We supply refrigerated bench microcentrifuges to research and clinical laboratories that spin large batches of small capped tubes. We need an exchangeable fixed-angle rotor with a lid for 1.5 and 2 mL tubes, about 1,000 a year.

1. Hold at least 40 tubes. They measure 10.8 mm across under a collar of 13 x 1.2 mm and are 39 to 40.6 mm long. Caps are 13.4 mm wide and 19 mm from hinge to tab.
2. Give at least 17,000 x g at the tip of every tube at the machine's 15,000 rpm, with tubes of up to 3.6 g, for 10,000 runs.
3. Fit our motor shaft. Its cone tapers 1 in 4, from 16 mm across, over 15 mm. Two 4 mm drive pins on a 27 mm circle stand 8 mm above the cone's large end. An M8 stud ends 11.5 mm above the small end. The shaft turns anticlockwise seen from above.
4. Go on and come off with the machine's 6 mm hexagon key alone, at no more than 5 N·m, with the lid on or off. No puller and no loose parts.
5. Stay within 210 mm diameter, and between 5 mm below and 70 mm above the cone's large end.
6. Weigh no more than 2.5 kg empty, with the lid.
7. The lid opens and closes by hand. If it is turned, allow at most five turns and 2.5 N·m.
8. Liquid from a leaking tube stays inside the shut rotor. A certified aerosol rating is not needed.
9. Work from -20 to 40 °C, and stand autoclaving at 121 °C for 20 minutes, neutral detergent and 70% ethanol.
10. Rotor and lid are each balanced to grade G 2.5 at top speed.

The maker is a general precision engineering firm with sheet-metal, machining and moulding departments, outside foundries, forges and finishers, and the usual catalogue suppliers.

**Design reasoning**

**What 15,000 rpm asks for**

1. *Radius.* At 15,000 rpm each centimetre of radius gives 1.118e-5 x 15,000² = 2,516 x g. Every tip must therefore lie at least 67.6 mm from the axis.

2. *Tube load.* A 3.6 g tube with its centre of mass 76 mm out pulls 0.0036 x 1,571² x 0.076 = 675 N. Every tube needs a bore wall and a collar seat. A thin carrier plate won't do.

**Forty tubes inside 210 mm**

3. *Two rows.* A single row of 40 collars, 13 mm each, needs its mouths at 13 / (2 sin 4.5°) = 83 mm radius. At a 45° lean the tips then lie on a 220 mm circle, outside the chamber. Two rows fit: 24 mouths at 62 mm radius and 20 at 50 mm, 44 in all. An inner row of 24 would have a pitch of 13.05 mm, less than a cap's width. Each row is evenly spaced, so a full row balances by itself.

4. *Lean of 45°.* A lean of 30° from the same mouths would bring the inner tips in by 8 mm, to about 17,300 x g, and make the tubes reach 6 mm deeper. At 45° the inner tips get 19,300 x g even with the shortest tube. The bowl's wall is a 45° cone, so every bore enters square to it.

5. *Tubes hang by their collars.* Bores are 11.1 mm, 11.05 once anodised, which leaves 0.25 mm of play on the tube's diameter. They are 37 mm deep plus a drill point, so a 40.6 mm tube just seats on its collar. Each mouth has a flat seat 13.4 mm across.

6. *Caps lie aslant.* The rows are 17 mm apart along the wall and a cap is 19 mm long. The user turns the hinges about 45° so that the caps pass each other.

**A body that carries its own weight at speed**

7. *Aluminium 7075-T6.* The 190 mm rim runs at 149 m/s, and a plain ring there carries 2,810 x 149² = 62 MPa. With bores and full tubes I estimate 115 MPa. For 10,000 runs I want less than a third of yield: 165 MPa for 7075-T6, but only about 92 for 6061-T6. Bar near 200 mm thick is weaker and may yield at about 400 MPa. A third of that is 133 MPa. Small blind holes in the floor, to drive the body while it is balanced, would bring just under 150 at their points, and a body that cracks there can burst. So the floor has none, and the balancing arbor drives the body by the shaft's two pin holes. Before release the stress at the ends of these must be worked out, and the body must be tested.

8. *Walls.* At least 2.7 mm remains between any bore and the outside, and about 4.5 mm between neighbouring bores. The floor is 12 mm thick. A hollow underside saves mass.

**Holding the shaft, and letting go of it**

9. *Cone and pins in the body.* The body itself has the shaft's cone and two 4.5 mm pin holes, so no joint lies between shaft and tubes.

10. *A captive nut that also pulls.* The cone's sides lean 1 in 8, so it sticks once friction passes 0.125. A plain nut would leave the user needing a puller. This nut has an 18.8 mm collar under a screwed-in retainer of 16.3 mm bore. Undone, it rises 5 mm, meets the retainer and still has 3 mm of thread to jack the rotor off.

11. *Preload.* 5 N·m on M8 gives about 5 / (0.2 x 0.008) = 3.1 kN. It passes through a disc spring and a hard shim straight into the body. The spring keeps the load through chilling and vibration.

12. *A separate hub.* The post for lid and nut screws into the floor with M25 x 1. Made in one with the body, it would stand 22 mm from the drill's axis at the inner bores, in the way of a larger tool holder, and it would turn the open bowl into a trench.

**A lid that centres, seals and comes off**

13. *Conical seat.* A flat lid in a spigot with 0.05 mm of shift would be far outside G 2.5, which allows 2.5 / 1,571 mm = 1.6 µm. The lid sits instead on a cone of 20° to the axis, without play. That is steep enough not to stick below a friction of 0.36.

14. *Screw knob.* A bayonet is quicker, but tolerances would set its clamping force. An M30 x 1.5 thread closes the lid metal to metal. The knob turns on a PTFE washer, so the lid needn't turn. The lid's hole, 38.04 mm round a 38 mm stem once both are anodised, centres the knob; the thread's play and 0.1 mm each side round the hub's smooth land let it follow the lid. It floats 4.5 mm through the lid, and on opening a circlip and washer lift the lid off its seal.

15. *Sunken centre.* The lid's well takes the grip, whose top lies 1.7 mm below the lid's ring. The knob's 21 mm bore passes over the 16 mm nut, so the key works with the lid shut.

16. *Four seals.* O-rings close the rim, the lid's hole, the post and the hub's flange. The hub's 1.5 mm cord in a 1.2 mm gland is squeezed 20%. The post's cord has 1.3 mm of room, 13%, which keeps it easy to slide.

17. *Direction.* Starting and air drag tighten right-hand threads on a rotor that turns anticlockwise. Braking works the other way, so preload and friction must hold them.

**Making 1,000 a year**

- Body: turned from a bar slice, bores drilled on five axes, balanced to 1 g·mm on its own cone, hard anodised. Bowl and hollow open toward the tool.
- Hub, 7075-T6: turned, threaded and hard anodised, with reliefs behind the threads. The post thread is cut under size for the coats.
- Lid, 6061-T6: turned, balanced, anodised. Pressed 2 mm sheet has no depth for the seal groove. Cone, groove, hole and underside are cut in one chucking.
- Knob, 6061-T6: turned, flutes milled, anodised blue.
- Nut and retainer, stainless 303: turned and passivated; the nut's socket is broached.
- Bought: disc spring, shim, PTFE washers, O-rings, and a spiral circlip, which has no lugs but is unbalanced by its gap.

**Putting it together**

1. Lay the hub seal in its gland; screw in the hub at 20 N·m with threadlocker.
2. Drop in shim, disc spring and nut. Screw in the retainer and check the 5 mm float.
3. Spring the lid seal into its groove.
4. Fit the post seal, thrust washer and knob seal to the knob, greased.
5. Pass the knob through the lid, add the lower washer and wind in the circlip.

**Check against the brief**

1. Tubes: met, 44. They sit too close for two fingers; a nail under the hinge or tab lifts them.
2. Acceleration: met, 19,300 x g at the worst tip and about 22,400 in the outer row, so users must note which row they use. The 10,000 runs: not met on paper until the stress at the ends of the shaft's pin holes is worked out, and to be tested. If it passes 133 MPa, those holes need rounder ends, which the model doesn't have. Without wall friction a collar bears 675 x 0.707 / 17.7 mm² = 27 MPa, high for polypropylene. If it creeps, a 39.5 mm tube lands on the bore's end after 1.1 mm. Whether collars hold isn't shown: full tubes must be spun at top speed, and if collars creep, the bores' 0.5 mm countersink, which takes half the seat, must shrink.
3. Shaft: met; the lowered rotor comes to rest 3 mm above its seat with the pins 5 mm in, before the nut is turned. Tight, the nut engages the stud by 8 mm.
4. Key alone, 5 N·m: met by design; the release torque, about 3 N·m, is to be tested.
5. Room: met, 190 mm across, 1 mm below and 62.7 mm above the cone's large end.
6. Mass: met, about 2.1 kg.
7. Lid: four turns at most, met. Tight at 2 N·m, to be tested. A dry thread takes nearly all of that just to seat the lid, so it must be kept greased. After the 4.5 mm of float only 1.5 mm of thread, one turn, is left to lift the lid off its seal, and 1.2 mm of that is the post's chamfer: to be tested. If that is too little, the float must be shortened.
8. Leaks: to be tested.
9. Temperature and cleaning: materials chosen for it; repeated autoclaving to be tested.
10. Balance: not met on paper, and to be tested. The knob, about 70 g, has 0.1 mm of play each side round the hub's smooth land. That alone could give 7 g·mm, where G 2.5 allows the whole rotor about 3.3. The lid's hole holds the knob to 0.02 mm, or 1.4 g·mm. With 1 for the body and 0.3 for the lid that makes 2.7. The disc spring, 3.1 g with 0.2 mm of play each side round the stud, and the thrust washer, 2.3 g with 0.25 mm round the stem, can add 0.6 each, and the shim and the knob washer 0.3 together. The circlip lacks about 0.11 g at its 6 mm gap, 19.5 mm out, which adds 2.2. That makes 6.4 at worst, over the limit, so the spring and the thrust washer need closer centring and the circlip's gap a matching cut in the knob's far side, none of which the model has. Even with these three dead true only 0.3 is left for the hub, the nut and the retainer. Only their threads centre these three, so how far they sit off the axis is the first thing to measure. If it is too far they need closer centring as well. The lid must also meet G 2.5 by itself, and misses: with its knob it weighs about 0.26 kg and may have 0.4 g·mm, less than the knob's 1.4. The knob must be centred in the lid without play, as by a cone, which isn't drawn yet.

design.py (build123d, millimetres) builds the pieces and their assembly, and ends with product, the parts list, where each made piece names the folder of its shop programs. Its other words: bodies: what moves as one, the first standing still; joins: how the copies of a body hold; joints: a tree, each at 0 in the pose drawn; after: joints that move first; holds_by: the pair that keeps a setting, or hand, or load; loose: taken away before the rest moves; flexible: thin and springy; stops: copies that meet at the end of a range; order: each copy with the way it comes from, and how far; show: about six seconds of the product at work; stands: false if it is held, hung or bolted down; mounted: what a wall, door or bench holds; spins: how it spins; tube: a soft hose that may be pinched shut; prop: only held or worked on; hosted: borne by the machine named in part_of; part_of: the larger machine; yearly: how many are made in a year; spec: the ratings, loads, sizes and flows of such a product; turn: leaves its place by turning.

FILE: design.py
"""Fixed-angle microcentrifuge rotor for 44 tubes of 1.5 or 2 mL, with its screw lid."""
import math

from build123d import *


# Tube 2 (2 mL, snap cap); the 1.5 mL tube has the same collar and length
TUBE_D, TUBE_L = 10.8, 39.5
COLLAR_D, COLLAR_T, CAP_T = 13, 1.2, 1.2
CAP_D, CAP_REACH, HINGE_W, HINGE_T, TAB_W = 13.4, 9.5, 6, 0.4, 4
CAP_TWIST = 45  # the hinges lie aslant, so that the caps pass each other

# Body; heights from its foot
BODY_D, BODY_H = 190, 50
LAND_D, RIM_D, LEDGE_Z = 145, 156.5, 46.5
LAND_SLOPE = 20  # the cone on which the lid centres, seats and seals
SKIRT_TOP, SKIRT_ROUND, COVE = 40.5, 3, 4
FOOT_D, HOLLOW_D, HOLLOW_ROUND = 160, 140, 8
FLOOR_D, FLOOR_Z = 82, 24
FLOOR_T = 12
LEAN = 45  # of the bores; the bowl's wall is square to them
ROWS = ((24, 62, 45), (20, 50, 33))  # places, radius and height of their mouths
PLACE_D, PLACE_LEAD = 11.1, 0.5  # tube 1.5 and tube 2 hole: 11.05 once anodised
SPOT_D, SPOT_DEPTH = 13.4, 0.1  # a flat seat for the tube's collar
PLACE_DEPTH, DRILL_POINT = 37, 118  # tubes up to 40.6 long hang by their collars
BOSS_D, BOSS_Z, BOSS_ROUND = 38, 1, 6
CONE_D, CONE_L, CONE_TAPER = 16, 15, 1 / 4  # seat for the motor shaft
DRIVE_PCD, DRIVE_D, DRIVE_DEPTH = 27, 4.5, 9  # for the shaft's two drive pins of 4, which enter before the nut's thread does; the balancing arbor has the same pins
HUB_SEAL_BORE, HUB_SEAL_CORD, HUB_GLAND_D, HUB_GLAND_DEPTH = 26, 1.5, 29, 1.2  # under the hub's flange
EDGE = 0.5
UNDER_Z, POCKET_Z = FLOOR_Z - FLOOR_T, BOSS_Z + CONE_L

# Hub, which carries only the lid and the nut; heights from the body's foot
STEP_D, STEP_H = 48, 1
SPIGOT_D, SPIGOT_PITCH, SPIGOT_CHAMFER = 25, 1, 0.7  # M25 x 1: set at 20 N m with a stud driver, in threadlocker behind its seal
SPIGOT_NECK_D, SPIGOT_RELIEF_D, SPIGOT_RELIEF_W = 23.4, 25.4, 1.5
PLINTH_D, PLINTH_ROUND = 32, 1.5
PLINTH_H, PLINTH_LEAD, LEAD_SLOPE = 6, 1.5, 20  # the post seal's land, and its lead-in
POST_D, POST_TOP, POST_CHAMFER = 30, 38, 1.2
POST_PITCH, NECK_D = 1.5, 27.6  # M30 x 1.5 for the knob, cut under size for both coats, and its relief
POCKET_D = 19.2
SEAT_Z, RELIEF_D, RELIEF_W = 28, 22.4, 2
SPIGOT_Z, STEP_Z = POCKET_Z + EDGE, FLOOR_Z + STEP_H
NECK_Z, NECK_W = STEP_Z + PLINTH_H, 1.5 * POST_PITCH

# Retainer
RETAINER_D, RETAINER_BORE, RETAINER_CHAMFER = 22, 16.3, 0.7
RETAINER_PITCH, RETAINER_H = 1, 7  # M22 x 1
NOTCH_W, NOTCH_DEPTH = 2, 1.5  # for a face key: set at 8 N m in threadlocker

# Rotor nut; heights from its underside
NUT_D, NUT_H, NUT_ROUND = 16, 36, 0.8
WAIST_D, WAIST_TOP = 14, 20
NUT_COLLAR_D, NUT_COLLAR_T = 18.8, 3.5
SOCKET_AF, SOCKET_DEPTH = 6, 7  # hexagon key 6
SHAFT_THREAD, SHAFT_PITCH, THREAD_DEPTH = 8, 1.25, 13  # M8, 8 deep on the motor shaft
CORE_D, CORE_DEPTH, PILOT_D, PILOT_DEPTH = 6.8, 17, 6.1, 8.5
SPRING_D, SPRING_BORE, SPRING_T = 18, 8.4, 2  # DIN 6796 for M8
SPRING_FREE, SPRING_H = 2.6, 2.5  # as sold, and under the nut's 3 kN
SHIM_D, SHIM_BORE, SHIM_T = 19, 13, 1  # DIN 988, the spring's hard seat
NUT_Z = POCKET_Z + SHIM_T + SPRING_H

# Lid; heights from its edge
LID_D, LID_H, LID_ROUND = 155, 17, 9
WELL_TOP_D, WELL_D, WELL_Z, WELL_ROUND = 94, 72, 3, 3
LID_T, LID_HOLE, CEILING_ROUND = 2, 38.04, 5  # the hole centres the knob's stem, with 0.02 of play each side once both are anodised
LID_GAP, LID_BREAK = 0.2, 0.2  # shut, it sits on the land's cone and clears the ledge
SEAL_BORE, SEAL_FITTED, SEAL_CORD = 147, 145.2, 2  # as sold, and sprung into its groove behind the lip; 50 Shore A
GROOVE_D, GROOVE_Z, GROOVE_W = 149, 0.8, 2.5
HOLE_SINK_D = 42.2  # at 45 degrees: with the stem and the thrust washer it makes the knob seal's triangular gland
HOLE_BOSS_D, HOLE_BOSS_H = 47, 1  # under the well: it carries the hole's land and meets the knob washer
SHUT_Z, HOLE_Z = LEDGE_Z + LID_GAP, WELL_Z - LID_T - HOLE_BOSS_H

# Knob; heights from the underside of its grip
KNOB_D, KNOB_H, KNOB_BORE = 59, 11, 21
RECESS_D, RECESS_DEPTH, RECESS_ROUND = 47, 8, 2
FLUTES, FLUTE_R, FLUTE_ROOT_D, LOBE_ROUND = 8, 18, 52.5, 2
STEM_D, STEM_L = 38, 25
MOUTH_D, MOUTH_L, MOUTH_LEAD = 32.2, 6, 0.4  # slides over the plinth
POST_SEAL_BORE, POST_SEAL_CORD = 32, 1.5  # it clears the post's thread; the three seals and that thread take PTFE grease
GLAND_D, GLAND_Z, GLAND_W = 34.6, 1.2 - STEM_L, 2  # groove of the post seal
KNOB_THREAD_L, KNOB_RELIEF_D, KNOB_RELIEF_W = 7, 30.5, 3
WASHER_D, WASHER_BORE, WASHER_T = 46, 38.3, 1  # on the circlip
THRUST_D, THRUST_BORE, THRUST_T = 50, 38.5, 1.3  # centred on the stem, between the grip and the knob seal
KNOB_SEAL_BORE, KNOB_SEAL_FITTED, KNOB_SEAL_CORD = 37, 37.7, 1.5  # as sold, and stretched on the stem in its gland; 50 Shore A; it closes the lid's hole
CLIP_GROOVE_D, CLIP_SLOT = 36, 1.85  # groove to DIN 471 38
CLIP_WALL, CLIP_T, CLIP_WIRE, CLIP_GAP = 3, 1.7, 0.8, 6  # a spiral ring: no lugs to unbalance it, and locked against spreading at speed
KNOB_TURNS = 3
KNOB_Z = WELL_Z + THRUST_T
KNOB_SEAL_Z = -THRUST_T - (KNOB_SEAL_FITTED + KNOB_SEAL_CORD - STEM_D) / 2
CLIP_Z = HOLE_Z - KNOB_Z - KNOB_TURNS * POST_PITCH - WASHER_T - CLIP_T

FIRST_PLACE, KNOB_TURN = 84.5, 72
LID_OFF, LID_BEARING, LID_TILT, LID_Z = 144.3, 176.3, 7, 41


def outline(corners):
    """A closed outline through (x, y) or (x, y, radius) corners."""
    with BuildSketch() as sketch:
        Polygon(*[corner[:2] for corner in corners], align=None)
        for x, y, radius in (corner for corner in corners if len(corner) == 3):
            fillet(sketch.vertices().sort_by_distance((x, y, 0))[0], radius)
    return sketch.sketch


def turned(*corners):
    """The solid of revolution of a half section in (radius, height)."""
    with BuildPart() as solid:
        with BuildSketch(Plane.XZ):
            add(outline(corners))
        revolve(axis=Axis.Z)
    return solid.part


def places():
    """The collar's seat at each bore, its z axis pointing out of the bore."""
    return [Rot(Z=360 / count * k) * Pos(r, 0, z) * Rot(Y=-LEAN) * Pos(Z=-SPOT_DEPTH) for count, r, z in ROWS for k in range(count)]


def drive_places():
    return [Pos(Z=BOSS_Z) * place * Rot(X=180) for place in PolarLocations(DRIVE_PCD / 2, 2)]


def land_radius(height):
    return LAND_D / 2 + (BODY_H - height) * math.tan(math.radians(LAND_SLOPE))


def drilled(d, depth, lead=0):
    """A drilled hole with its point and its countersink, down from z = 0."""
    return turned((0, 0), *[(d / 2 + lead, 0)] * bool(lead), (d / 2, -lead), (d / 2, -depth), (0, -depth - d / 2 / math.tan(math.radians(DRILL_POINT / 2))))


# Half sections, as (radius, height) corners; a third number rounds the corner
BODY_TOP = [(LAND_D / 2, BODY_H, EDGE), (land_radius(LEDGE_Z), LEDGE_Z, EDGE), (RIM_D / 2, LEDGE_Z, 2 * EDGE), (RIM_D / 2, SKIRT_TOP, COVE),
            (BODY_D / 2, SKIRT_TOP - (BODY_D - RIM_D) / 2, SKIRT_ROUND)]
BODY_FOOT = [(BODY_D / 2, (BODY_D - FOOT_D) / 2, SKIRT_ROUND), (FOOT_D / 2, 0, SKIRT_ROUND)]
BODY_HOLLOW = [(HOLLOW_D / 2, 0, SKIRT_ROUND), (HOLLOW_D / 2 - UNDER_Z, UNDER_Z, HOLLOW_ROUND)]
BODY_BOWL = [(FLOOR_D / 2 + BODY_H - FLOOR_Z, BODY_H, EDGE), (FLOOR_D / 2, FLOOR_Z, COVE)]
BODY_BOSS = [(BOSS_D / 2, BOSS_Z, 2 * EDGE), (BOSS_D / 2, UNDER_Z, BOSS_ROUND)]
BODY_CONE = [(CONE_D / 2, BOSS_Z, EDGE), ((CONE_D - CONE_L * CONE_TAPER) / 2, POCKET_Z)]
BODY_GLAND = [(HUB_GLAND_D / 2, FLOOR_Z, EDGE / 2), (HUB_GLAND_D / 2, FLOOR_Z - HUB_GLAND_DEPTH), (SPIGOT_D / 2, FLOOR_Z - HUB_GLAND_DEPTH)]


def make_body():
    bore = drilled(PLACE_D, PLACE_DEPTH, PLACE_LEAD)
    with BuildPart() as body:
        add(turned(*BODY_TOP, *BODY_FOOT, *BODY_HOLLOW, *BODY_BOSS[::-1], *BODY_CONE, (SPIGOT_D / 2, POCKET_Z), *BODY_GLAND[::-1], *BODY_BOWL[::-1]))
        with Locations((0, 0, POCKET_Z + SPIGOT_RELIEF_W / 2)):
            Cylinder(SPIGOT_RELIEF_D / 2, SPIGOT_RELIEF_W, mode=Mode.SUBTRACT)
        with Locations(*places()):
            Cylinder(SPOT_D / 2, COLLAR_T, align=(Align.CENTER, Align.CENTER, Align.MIN), mode=Mode.SUBTRACT)
            add(bore, mode=Mode.SUBTRACT)
        hole = drilled(DRIVE_D, DRIVE_DEPTH)
        with Locations(*drive_places()):
            add(hole, mode=Mode.SUBTRACT)
    return body.part


HUB_POST = [(POST_D / 2 - POST_CHAMFER, POST_TOP), (POST_D / 2, POST_TOP - POST_CHAMFER), (POST_D / 2, NECK_Z)]
HUB_PLINTH = [(PLINTH_D / 2 - PLINTH_LEAD * math.tan(math.radians(LEAD_SLOPE)), NECK_Z), (PLINTH_D / 2, NECK_Z - PLINTH_LEAD, 2 * EDGE), (PLINTH_D / 2, STEP_Z, PLINTH_ROUND),
              (STEP_D / 2, STEP_Z, EDGE)]
HUB_SPIGOT = [(SPIGOT_D / 2 - SPIGOT_CHAMFER, SPIGOT_Z), (SPIGOT_D / 2, SPIGOT_Z + SPIGOT_CHAMFER), (SPIGOT_D / 2, FLOOR_Z), (STEP_D / 2, FLOOR_Z)]


def make_hub():
    with BuildPart() as hub:
        add(turned((POCKET_D / 2, POST_TOP), *HUB_POST, *HUB_PLINTH, *HUB_SPIGOT[::-1], (POCKET_D / 2, SPIGOT_Z)))
        for d, height, width in ((NECK_D, NECK_Z, NECK_W), (SPIGOT_NECK_D, FLOOR_Z - SPIGOT_RELIEF_W, SPIGOT_RELIEF_W)):
            with BuildSketch(Plane.XY.offset(height)):
                Circle(PLINTH_D / 2)
                Circle(d / 2, mode=Mode.SUBTRACT)
            extrude(amount=width, mode=Mode.SUBTRACT)
        with Locations((0, 0, POST_TOP)):
            CounterSinkHole(RETAINER_D / 2, RETAINER_D / 2 + EDGE, POST_TOP - SEAT_Z, 90)
        with Locations((0, 0, SEAT_Z + RELIEF_W / 2)):
            Cylinder(RELIEF_D / 2, RELIEF_W, mode=Mode.SUBTRACT)
    return hub.part


def make_retainer():
    with BuildPart() as retainer:
        Cylinder(RETAINER_D / 2, RETAINER_H, align=(Align.CENTER, Align.CENTER, Align.MIN))
        chamfer(retainer.edges().filter_by(GeomType.CIRCLE), RETAINER_CHAMFER)
        Hole(RETAINER_BORE / 2)
        with Locations((0, 0, RETAINER_H)):
            Box(2 * RETAINER_D, NOTCH_W, 2 * NOTCH_DEPTH, mode=Mode.SUBTRACT)
    return retainer.part


NUT_SIDE = [(NUT_D / 2, NUT_H, NUT_ROUND), (NUT_D / 2, WAIST_TOP + (NUT_D - WAIST_D) / 2), (WAIST_D / 2, WAIST_TOP), (WAIST_D / 2, NUT_COLLAR_T, EDGE),
            (NUT_COLLAR_D / 2, NUT_COLLAR_T)]


def make_nut():
    with BuildPart() as nut:
        add(turned((0, NUT_H), *NUT_SIDE, (NUT_COLLAR_D / 2, 0, EDGE), (0, 0)))
        with Locations(Plane.XY.rotated((180, 0, 0))):
            Hole(CORE_D / 2, CORE_DEPTH)
            Hole(SHAFT_THREAD / 2, THREAD_DEPTH)
        with BuildSketch(Plane.XY.offset(NUT_H)):
            RegularPolygon(SOCKET_AF / 2, 6, major_radius=False)
        extrude(amount=-SOCKET_DEPTH, mode=Mode.SUBTRACT)
        with Locations((0, 0, NUT_H)):
            Hole(PILOT_D / 2, PILOT_DEPTH)
    return nut.part


WELL_SLOPE = math.atan2((WELL_TOP_D - WELL_D) / 2, LID_H - WELL_Z)
WALL_SHIFT = LID_T * (1 / math.cos(WELL_SLOPE) - math.tan(WELL_SLOPE))  # keeps the well's wall LID_T thick
LID_WELL = [(WELL_TOP_D / 2, LID_H, WELL_ROUND), (WELL_D / 2, WELL_Z, WELL_ROUND)]
LID_SINK = [(HOLE_SINK_D / 2, WELL_Z), (LID_HOLE / 2, WELL_Z - (HOLE_SINK_D - LID_HOLE) / 2)]
LID_EDGE = [(LID_D / 2, LID_H, LID_ROUND), (LID_D / 2, 0, EDGE)]
LID_CONE = [(land_radius(SHUT_Z), 0, LID_BREAK), (LAND_D / 2, BODY_H - SHUT_Z), (LAND_D / 2, LID_H - LID_T, CEILING_ROUND)]
LID_BOSS = [(HOLE_BOSS_D / 2, HOLE_Z), (HOLE_BOSS_D / 2 + HOLE_BOSS_H, WELL_Z - LID_T, 2 * EDGE)]
LID_UNDERSIDE = [(WELL_D / 2 + WALL_SHIFT, WELL_Z - LID_T, WELL_ROUND + LID_T), (WELL_TOP_D / 2 + WALL_SHIFT, LID_H - LID_T, CEILING_ROUND)]


def make_lid():
    with BuildPart() as lid:
        add(turned(*LID_SINK[::-1], *LID_WELL[::-1], *LID_EDGE, *LID_CONE, *LID_UNDERSIDE[::-1], *LID_BOSS[::-1], (LID_HOLE / 2, HOLE_Z)))
        with BuildSketch(Plane.XY.offset(GROOVE_Z)):
            Circle(GROOVE_D / 2)
            Circle(WELL_TOP_D / 2, mode=Mode.SUBTRACT)
        extrude(amount=GROOVE_W, mode=Mode.SUBTRACT)
    return lid.part


KNOB_RECESS = [(RECESS_D / 2 + EDGE, KNOB_H), (RECESS_D / 2, KNOB_H - EDGE), (RECESS_D / 2, KNOB_H - RECESS_DEPTH, RECESS_ROUND), (KNOB_BORE / 2, KNOB_H - RECESS_DEPTH, EDGE)]
KNOB_STEM = [(STEM_D / 2, 0), (STEM_D / 2, EDGE - STEM_L), (STEM_D / 2 - EDGE, -STEM_L)]
KNOB_THREAD_Z = MOUTH_L - STEM_L
KNOB_RELIEF_Z = KNOB_THREAD_Z + KNOB_THREAD_L


def grip_outline():
    with BuildSketch() as grip:
        Circle(KNOB_D / 2)
        with PolarLocations(FLUTE_ROOT_D / 2 + FLUTE_R, FLUTES, start_angle=180 / FLUTES):
            Circle(FLUTE_R, mode=Mode.SUBTRACT)
        fillet(grip.vertices(), LOBE_ROUND)
    return grip.sketch


def make_knob():
    with BuildPart() as knob:
        extrude(grip_outline(), KNOB_H)
        chamfer(knob.edges().group_by(Axis.Z)[-1], EDGE)
        add(turned((0, 0), *KNOB_STEM, (0, -STEM_L)))
        add(turned((0, KNOB_H), *KNOB_RECESS, (KNOB_BORE / 2, -STEM_L), (0, -STEM_L)), mode=Mode.SUBTRACT)
        with Locations(Pos(Z=-STEM_L) * Rot(X=180)):
            CounterSinkHole(MOUTH_D / 2, MOUTH_D / 2 + MOUTH_LEAD, MOUTH_L, 60)
            Hole(POST_D / 2, MOUTH_L + KNOB_THREAD_L)
        with Locations((0, 0, KNOB_RELIEF_Z + KNOB_RELIEF_W / 2)):
            Cylinder(KNOB_RELIEF_D / 2, KNOB_RELIEF_W, mode=Mode.SUBTRACT)
        with Locations((0, 0, GLAND_Z + GLAND_W / 2)):
            Cylinder(GLAND_D / 2, GLAND_W, mode=Mode.SUBTRACT)
        with BuildSketch(Plane.XY.offset(CLIP_Z)):
            Circle(STEM_D)
            Circle(CLIP_GROOVE_D / 2, mode=Mode.SUBTRACT)
        extrude(amount=CLIP_SLOT, mode=Mode.SUBTRACT)
    return knob.part


def make_washer(bore, outer, thickness):
    return turned((bore / 2, 0), (outer / 2, 0), (outer / 2, thickness), (bore / 2, thickness))


def make_circlip():
    """Two flat turns of wire, which steps from the lower to the upper between its ends."""
    end, step, rise = CLIP_GAP / 2, CLIP_GAP / 3, CLIP_T - CLIP_WIRE
    with BuildPart() as clip:
        with BuildSketch(Plane.XZ):
            Polygon((-STEM_D, 0), (-step, 0), (step, rise), (STEM_D, rise), (STEM_D, CLIP_T), (step, CLIP_T), (-step, CLIP_WIRE), (-STEM_D, CLIP_WIRE), align=None)
            Polygon((end, 0), (STEM_D, 0), (STEM_D, CLIP_WIRE), (end, CLIP_WIRE), align=None)
            Polygon((-STEM_D, rise), (-end, rise), (-end, CLIP_T), (-STEM_D, CLIP_T), align=None)
        extrude(amount=STEM_D)
        with Locations((0, 0, 0), (0, 0, rise)):
            Box(2 * STEM_D, STEM_D, CLIP_WIRE, align=(Align.CENTER, Align.MIN, Align.MIN))
        add(make_washer(CLIP_GROOVE_D, CLIP_GROOVE_D + 2 * CLIP_WALL, CLIP_T), mode=Mode.INTERSECT)
    return clip.part


def make_disc_spring():
    return turned((SPRING_D / 2, 0), (SPRING_D / 2, SPRING_T), (SPRING_BORE / 2, SPRING_H), (SPRING_BORE / 2, SPRING_H - SPRING_T))


def make_o_ring(bore, cord):
    # The cord is drawn round, without its squeeze
    with BuildPart() as ring:
        Torus((bore + cord) / 2, cord / 2)
    return ring.part


def make_tube():
    """A shut tube, the top of its collar at z = 0 and its hinge toward +x."""
    # The tube, its cap and its liquid are one solid
    with BuildPart() as tube:
        add(turned((0, 0), (COLLAR_D / 2, 0), (COLLAR_D / 2, -COLLAR_T), (TUBE_D / 2, -COLLAR_T), (TUBE_D / 2, -TUBE_L, TUBE_D / 2 - 0.1), (0, -TUBE_L)))
        with BuildSketch() as cap:
            Circle(CAP_D / 2)
            Polygon((CAP_REACH, -HINGE_W / 2), (CAP_REACH, HINGE_W / 2), (-CAP_REACH, TAB_W / 2), (-CAP_REACH, -TAB_W / 2), align=None)
            make_hull()
        extrude(amount=CAP_T)
        with Locations((CAP_REACH, 0, 0)):
            Box(CAP_REACH, HINGE_W, HINGE_T, align=(Align.MAX, Align.CENTER, Align.MAX))
    return tube.part


ROTOR = Rot(Z=FIRST_PLACE)
NUT = Pos(Z=NUT_Z)
LID = Rot(Z=LID_BEARING) * Pos(LID_OFF, 0, LID_Z) * Rot(Y=LID_TILT) * Rot(Z=-LID_BEARING)
KNOB = LID * Pos(Z=KNOB_Z) * Rot(Z=KNOB_TURN)
TUBES = [ROTOR * place * Pos(Z=COLLAR_T) * Rot(Z=-CAP_TWIST) for place in places()]

if __name__ == "__main__":
    tube = make_tube()
    assembly = Compound(children=[
        ROTOR * make_body(),  # Rotor body-1
        Pos(Z=FLOOR_Z - HUB_GLAND_DEPTH / 2) * make_o_ring(HUB_SEAL_BORE, HUB_SEAL_CORD),  # Hub seal-1
        ROTOR * make_hub(),  # Hub-1
        Pos(Z=POCKET_Z) * make_washer(SHIM_BORE, SHIM_D, SHIM_T),  # Shim ring-1
        Pos(Z=POCKET_Z + SHIM_T) * make_disc_spring(),  # Disc spring-1
        NUT * make_nut(),  # Rotor nut-1
        ROTOR * Pos(Z=SEAT_Z) * make_retainer(),  # Retainer-1
        LID * make_lid(),  # Lid-1
        LID * Pos(Z=GROOVE_Z + GROOVE_W / 2) * make_o_ring(SEAL_FITTED, SEAL_CORD),  # Lid seal-1
        KNOB * Pos(Z=-THRUST_T) * make_washer(THRUST_BORE, THRUST_D, THRUST_T),  # Thrust washer-1
        KNOB * make_knob(),  # Knob-1
        KNOB * Pos(Z=GLAND_Z + GLAND_W / 2) * make_o_ring(POST_SEAL_BORE, POST_SEAL_CORD),  # Post seal-1
        KNOB * Pos(Z=KNOB_SEAL_Z) * make_o_ring(KNOB_SEAL_FITTED, KNOB_SEAL_CORD),  # Knob seal-1
        KNOB * Pos(Z=CLIP_Z + CLIP_T) * make_washer(WASHER_BORE, WASHER_D, WASHER_T),  # Knob washer-1
        KNOB * Pos(Z=CLIP_Z) * make_circlip(),  # Circlip-1
        *[place * tube for place in TUBES],  # Tube
    ])

UP, DOWN = [0, 0, 1], [0, 0, -1]
LID_AXIS, LID_UNDER = list(LID.z_axis.direction), list(-LID.z_axis.direction)
TUBE_NAMES = [f"Tube-{k + 1}" for k in range(len(TUBES))]

SWING = -Rot(Z=LID_BEARING).y_axis.direction
CARRY = Vector(0, 0, SHUT_Z) - LID.position
PIVOT = LID.position + CARRY / 2 + SWING.cross(CARRY) / 2 / math.tan(math.radians(LID_TILT / 2))
LIFT, TUBE_OUT = 45, 42

# Both screws are tight at 0, and undone at these angles
KNOB_OUT, NUT_OUT = -360 * KNOB_TURNS, -360 * (SEAT_Z - NUT_Z - NUT_COLLAR_T) / SHAFT_PITCH
POST_SEAL_ON, LID_SEAL_ON, LID_SEATED = -480, -290, -40  # where the knob meets each rise in torque
SPRING_ON = -360 * (SPRING_FREE - SPRING_H) / SHAFT_PITCH
KNOB_GRIP, NUT_GRIP = list((KNOB * Pos(KNOB_D / 2, 0, KNOB_H / 2)).position), list((NUT * Pos(NUT_D / 2, 0, NUT_H - SOCKET_DEPTH / 2)).position)
KNOB_DRAG = [["Knob-1", "Hub-1"], ["Post seal-1", "Hub-1"], ["Knob seal-1", "Lid-1"], ["Thrust washer-1", "Lid-1"], "squeeze of the lid seal", "grease"]
TUBE_GRIP = list((TUBES[0] * Pos(CAP_REACH, 0, 0)).position)
NUT_DRAG = [["Rotor nut-1", "Disc spring-1"], "thread and cone of the motor shaft"]


def act(name, joint, grip, at, by, curve):
    return {"act": name, "joint": joint, "from": curve[0][0], "to": curve[-1][0], "grip": grip, "at": at, "hold": "Rotor body-1", "by": by, "curve": curve, "source": "worked"}


product = {
    "name": "Microcentrifuge angle rotor, 44 x 1.5/2 mL, with screw lid",
    "yearly": 1000,
    "part_of": "refrigerated microcentrifuge",
    "stands": False,
    "mounted": ["Rotor body-1"],  # on the motor shaft; off the shaft it stands on its foot ring
    "pieces": {
        "Rotor body": {"folder": "body", "material": "aluminium 7075-T6", "finish": "black anodised",
                       "threads": [{"male": False, "d": SPIGOT_D, "pitch": SPIGOT_PITCH, "from": [0, 0, FLOOR_Z - HUB_GLAND_DEPTH], "to": [0, 0, POCKET_Z + SPIGOT_RELIEF_W]}]},
        "Hub": {"folder": "hub", "material": "aluminium 7075-T6", "finish": "black anodised",
                "threads": [{"male": True, "d": POST_D, "pitch": POST_PITCH, "from": [0, 0, POST_TOP], "to": [0, 0, NECK_Z + NECK_W]},
                            {"male": True, "d": SPIGOT_D, "pitch": SPIGOT_PITCH, "from": [0, 0, SPIGOT_Z], "to": [0, 0, FLOOR_Z - SPIGOT_RELIEF_W]},
                            {"male": False, "d": RETAINER_D, "pitch": RETAINER_PITCH, "from": [0, 0, POST_TOP], "to": [0, 0, SEAT_Z + RELIEF_W]}]},
        "Retainer": {"folder": "retainer", "material": "stainless steel 303", "finish": "stainless steel",
                     "threads": [{"male": True, "d": RETAINER_D, "pitch": RETAINER_PITCH, "from": [0, 0, 0], "to": [0, 0, RETAINER_H]}]},
        "Rotor nut": {"folder": "nut", "material": "stainless steel 303", "finish": "stainless steel"},
        "Lid": {"folder": "lid", "material": "aluminium 6061-T6", "finish": "black anodised"},
        "Knob": {"folder": "knob", "material": "aluminium 6061-T6", "finish": "#3f93c2 anodised",
                 "threads": [{"male": False, "d": POST_D, "pitch": POST_PITCH, "from": [0, 0, KNOB_THREAD_Z], "to": [0, 0, KNOB_RELIEF_Z]}]},
        "Disc spring": {"bought": f"conical spring washer DIN 6796 M8, {SPRING_BORE} x {SPRING_D} x {SPRING_T}", "material": "stainless spring steel 301",
                        "finish": "stainless steel", "grams": 3.1},
        "Shim ring": {"bought": f"shim ring {SHIM_BORE} x {SHIM_D} x {SHIM_T}, steel, DIN 988", "material": "stainless spring steel 301", "finish": "stainless steel", "grams": 1.2},
        "Circlip": {"bought": f"spiral circlip for shaft {STEM_D}, two turns, self-locking, groove {CLIP_GROOVE_D} x {CLIP_SLOT}", "material": "stainless spring steel 301",
                    "finish": "stainless steel", "grams": 4.6, "flexible": True},
        "Knob washer": {"bought": f"PTFE washer {WASHER_BORE} x {WASHER_D} x {WASHER_T}", "material": "PTFE", "finish": "white plastic", "grams": 1.1},
        "Thrust washer": {"bought": f"PTFE washer {THRUST_BORE} x {THRUST_D} x {THRUST_T}", "material": "PTFE", "finish": "white plastic", "grams": 2.3},
        "Knob seal": {"bought": f"ORING {KNOB_SEAL_BORE}x{KNOB_SEAL_CORD}", "material": "silicone", "finish": "black rubber"},
        "Lid seal": {"bought": f"ORING {SEAL_BORE}x{SEAL_CORD}", "material": "silicone", "finish": "black rubber"},
        "Post seal": {"bought": f"ORING {POST_SEAL_BORE}x{POST_SEAL_CORD}", "material": "rubber EPDM", "finish": "black rubber"},
        "Hub seal": {"bought": f"ORING {HUB_SEAL_BORE}x{HUB_SEAL_CORD}", "material": "rubber EPDM", "finish": "black rubber"},
        "Tube": {"bought": "microcentrifuge tube 2 mL with snap cap, filled", "material": "PP medical", "finish": "#cfcfcf plastic", "grams": 3.6, "prop": True},
    },
    "bodies": {"rotor": ["Rotor body-1"], "nut": ["Rotor nut-1"], "tube": ["Tube-1"],
               "lid": ["Lid-1", "Lid seal-1"], "knob": ["Knob-1", "Post seal-1", "Thrust washer-1", "Knob seal-1", "Knob washer-1", "Circlip-1"]},
    # The O-rings are sprung or stretched into place and the circlip is wound into its groove
    "joins": [["Circlip-1", "Knob-1", "snap"], ["Lid seal-1", "Lid-1", "press"], ["Post seal-1", "Knob-1", "press"], ["Knob seal-1", "Knob-1", "press"],
              *[[name, "Rotor body-1", "rests"] for name in TUBE_NAMES[1:]]],
    "joints": [
        # The nut runs on the motor shaft's M8; the 3 of thread beyond its stop on the retainer jack the rotor off the cone
        {"name": "nut", "type": "screw", "on": "rotor", "moves": "nut", "at": list(NUT.position), "axis": DOWN, "pitch": SHAFT_PITCH, "range": [NUT_OUT, 0], "hosted": True},
        # All 44 tubes come out like the first
        {"name": "tube", "type": "slide", "on": "rotor", "moves": "tube", "at": list(TUBES[0].position), "axis": list(TUBES[0].z_axis.direction),
         "range": [0, TUBE_OUT], "loose": True},
        {"name": "lid", "type": "turn-slide", "on": "rotor", "moves": "lid", "at": list(PIVOT), "axis": UP, "about": list(SWING),
         "range": {"slide": [0, LIFT], "turn": [0, LID_TILT]}, "loose": True, "holds_by": "posed", "after": {"knob": KNOB_OUT}},
        # With the lid on the rotor, the knob screws down the post and through the lid, until it lands on its seal and thrust washer
        {"name": "knob", "type": "screw", "on": "lid", "moves": "knob", "at": list(KNOB.position), "axis": LID_UNDER, "pitch": POST_PITCH, "range": [KNOB_OUT, 0]},
    ],
    "stops": [{"joint": "nut", "at": 0, "between": ["Rotor nut-1", "Disc spring-1"]}, {"joint": "nut", "at": NUT_OUT, "between": ["Rotor nut-1", "Retainer-1"]},
              {"joint": "knob", "at": 0, "between": ["Thrust washer-1", "Lid-1"]}, {"joint": "knob", "at": KNOB_OUT, "between": ["Knob washer-1", "Lid-1"]}],
    "spins": {"axis": UP, "at": [0, 0, 0]},  # anticlockwise from above, which tightens nut and knob; driven by the motor shaft, and only with the lid screwed down
    "order": [
        {"put": ["Rotor body-1"]},
        {"put": ["Hub seal-1"], "from": UP, "travel": 35},
        {"put": ["Hub-1"], "from": UP, "travel": 35},
        {"put": ["Shim ring-1"], "from": UP, "travel": 35},
        {"put": ["Disc spring-1"], "from": UP, "travel": 35},
        {"put": ["Rotor nut-1"], "from": UP, "travel": 35},
        {"put": ["Retainer-1"], "from": UP, "travel": 35},
        *[{"put": [name], "from": list(place.z_axis.direction), "travel": TUBE_OUT} for name, place in zip(TUBE_NAMES, TUBES)],
        {"group": "lid", "steps": [
            {"put": ["Lid-1"]},
            {"put": ["Lid seal-1"], "from": LID_UNDER, "travel": 10},
            {"group": "knob", "steps": [
                {"put": ["Knob-1"]},
                {"put": ["Post seal-1"], "from": LID_UNDER, "travel": 10},
                {"put": ["Thrust washer-1"], "from": LID_UNDER, "travel": 35},
                {"put": ["Knob seal-1"], "from": LID_UNDER, "travel": 35}]},
            {"put": ["@knob"], "from": LID_AXIS, "travel": 45},
            {"put": ["Knob washer-1"], "from": LID_UNDER, "travel": 35},
            {"put": ["Circlip-1"], "from": LID_UNDER, "travel": 35}]},
        {"put": ["@lid"], "from": LID_AXIS, "travel": 60},
    ],
    "show": [
        {"move": {"tube": TUBE_OUT, "nut": NUT_OUT}, "seconds": 0.7},
        {"move": {"tube": 0, "nut": 0, "knob": KNOB_OUT}, "seconds": 0.8},
        {"move": {"lid.slide": LIFT}, "seconds": 0.5},
        {"move": {"lid.turn": LID_TILT}, "seconds": 0.7},
        {"move": {"lid.slide": 0}, "seconds": 0.6},
        {"move": {"knob": 0}, "seconds": 1.4},
        {"move": {"spin": 1800}, "seconds": 1.8},
    ],
    "spec": {
        "size": [None, BODY_D, None], "rpm": 15000, "rcf": 22388, "range_c": [-20, 121],
        "mates": [["Rotor body-1", "tube 1.5 hole"], ["Rotor body-1", "tube 2 hole"]],
        # Only the tubes touch the sample; the rest are wetted after a leak
        "wetted": ["Tube-1", "Rotor body-1", "Hub-1", "Hub seal-1", "Lid-1", "Knob-1", "Knob washer-1", "Circlip-1", "Lid seal-1", "Post seal-1", "Knob seal-1"],
        "meets": ["water", "ethanol", "autoclave"],
        "loads": [{"joint": "nut", "newton_metres": 5}, {"joint": "knob", "newton_metres": 2}],
        # The nut is turned with a hexagon key in its socket
        "acts": [
            act("rotor fix", "nut", "Rotor nut-1", NUT_GRIP, NUT_DRAG, [[NUT_OUT, 20], [SPRING_ON, 20], [0, 4000]]),
            act("tube into hole", "tube", "Tube-1", list(TUBES[0].position), [["Tube-1", "Rotor body-1"]], [[TUBE_OUT, -0.02], [0, -0.02]]),
            act("lift", "lid.slide", "Knob-1", KNOB_GRIP, ["weight"], [[0, 2.5], [LIFT, 2.5]]),
            act("rotor lid", "knob", "Knob-1", KNOB_GRIP, KNOB_DRAG, [[KNOB_OUT, 20], [POST_SEAL_ON, 20], [LID_SEAL_ON, 190], [LID_SEATED, 900], [0, 2000]]),
            act("rotor lid, undone", "knob", "Knob-1", KNOB_GRIP, KNOB_DRAG, [[0, 1700], [LID_SEATED, 600], [LID_SEAL_ON, 190], [POST_SEAL_ON, 20], [KNOB_OUT, 20]]),
            act("tube from hole", "tube", "Tube-1", TUBE_GRIP, [["Tube-1", "Rotor body-1"]], [[0, 0.03], [TUBE_OUT, 0.03]]),
            act("rotor fix, undone", "nut", "Rotor nut-1", NUT_GRIP, [*NUT_DRAG, ["Rotor nut-1", "Retainer-1"]], [[0, 3000], [SPRING_ON, 20], [NUT_OUT + 10, 20], [NUT_OUT, 2000]]),
            {"act": "lift", "mate": "motor shaft", "from": 0, "to": 35, "grip": "Rotor nut-1", "at": NUT_GRIP, "by": ["weight"], "curve": [[0, 20], [35, 20]], "source": "worked"},
        ],
    },
}
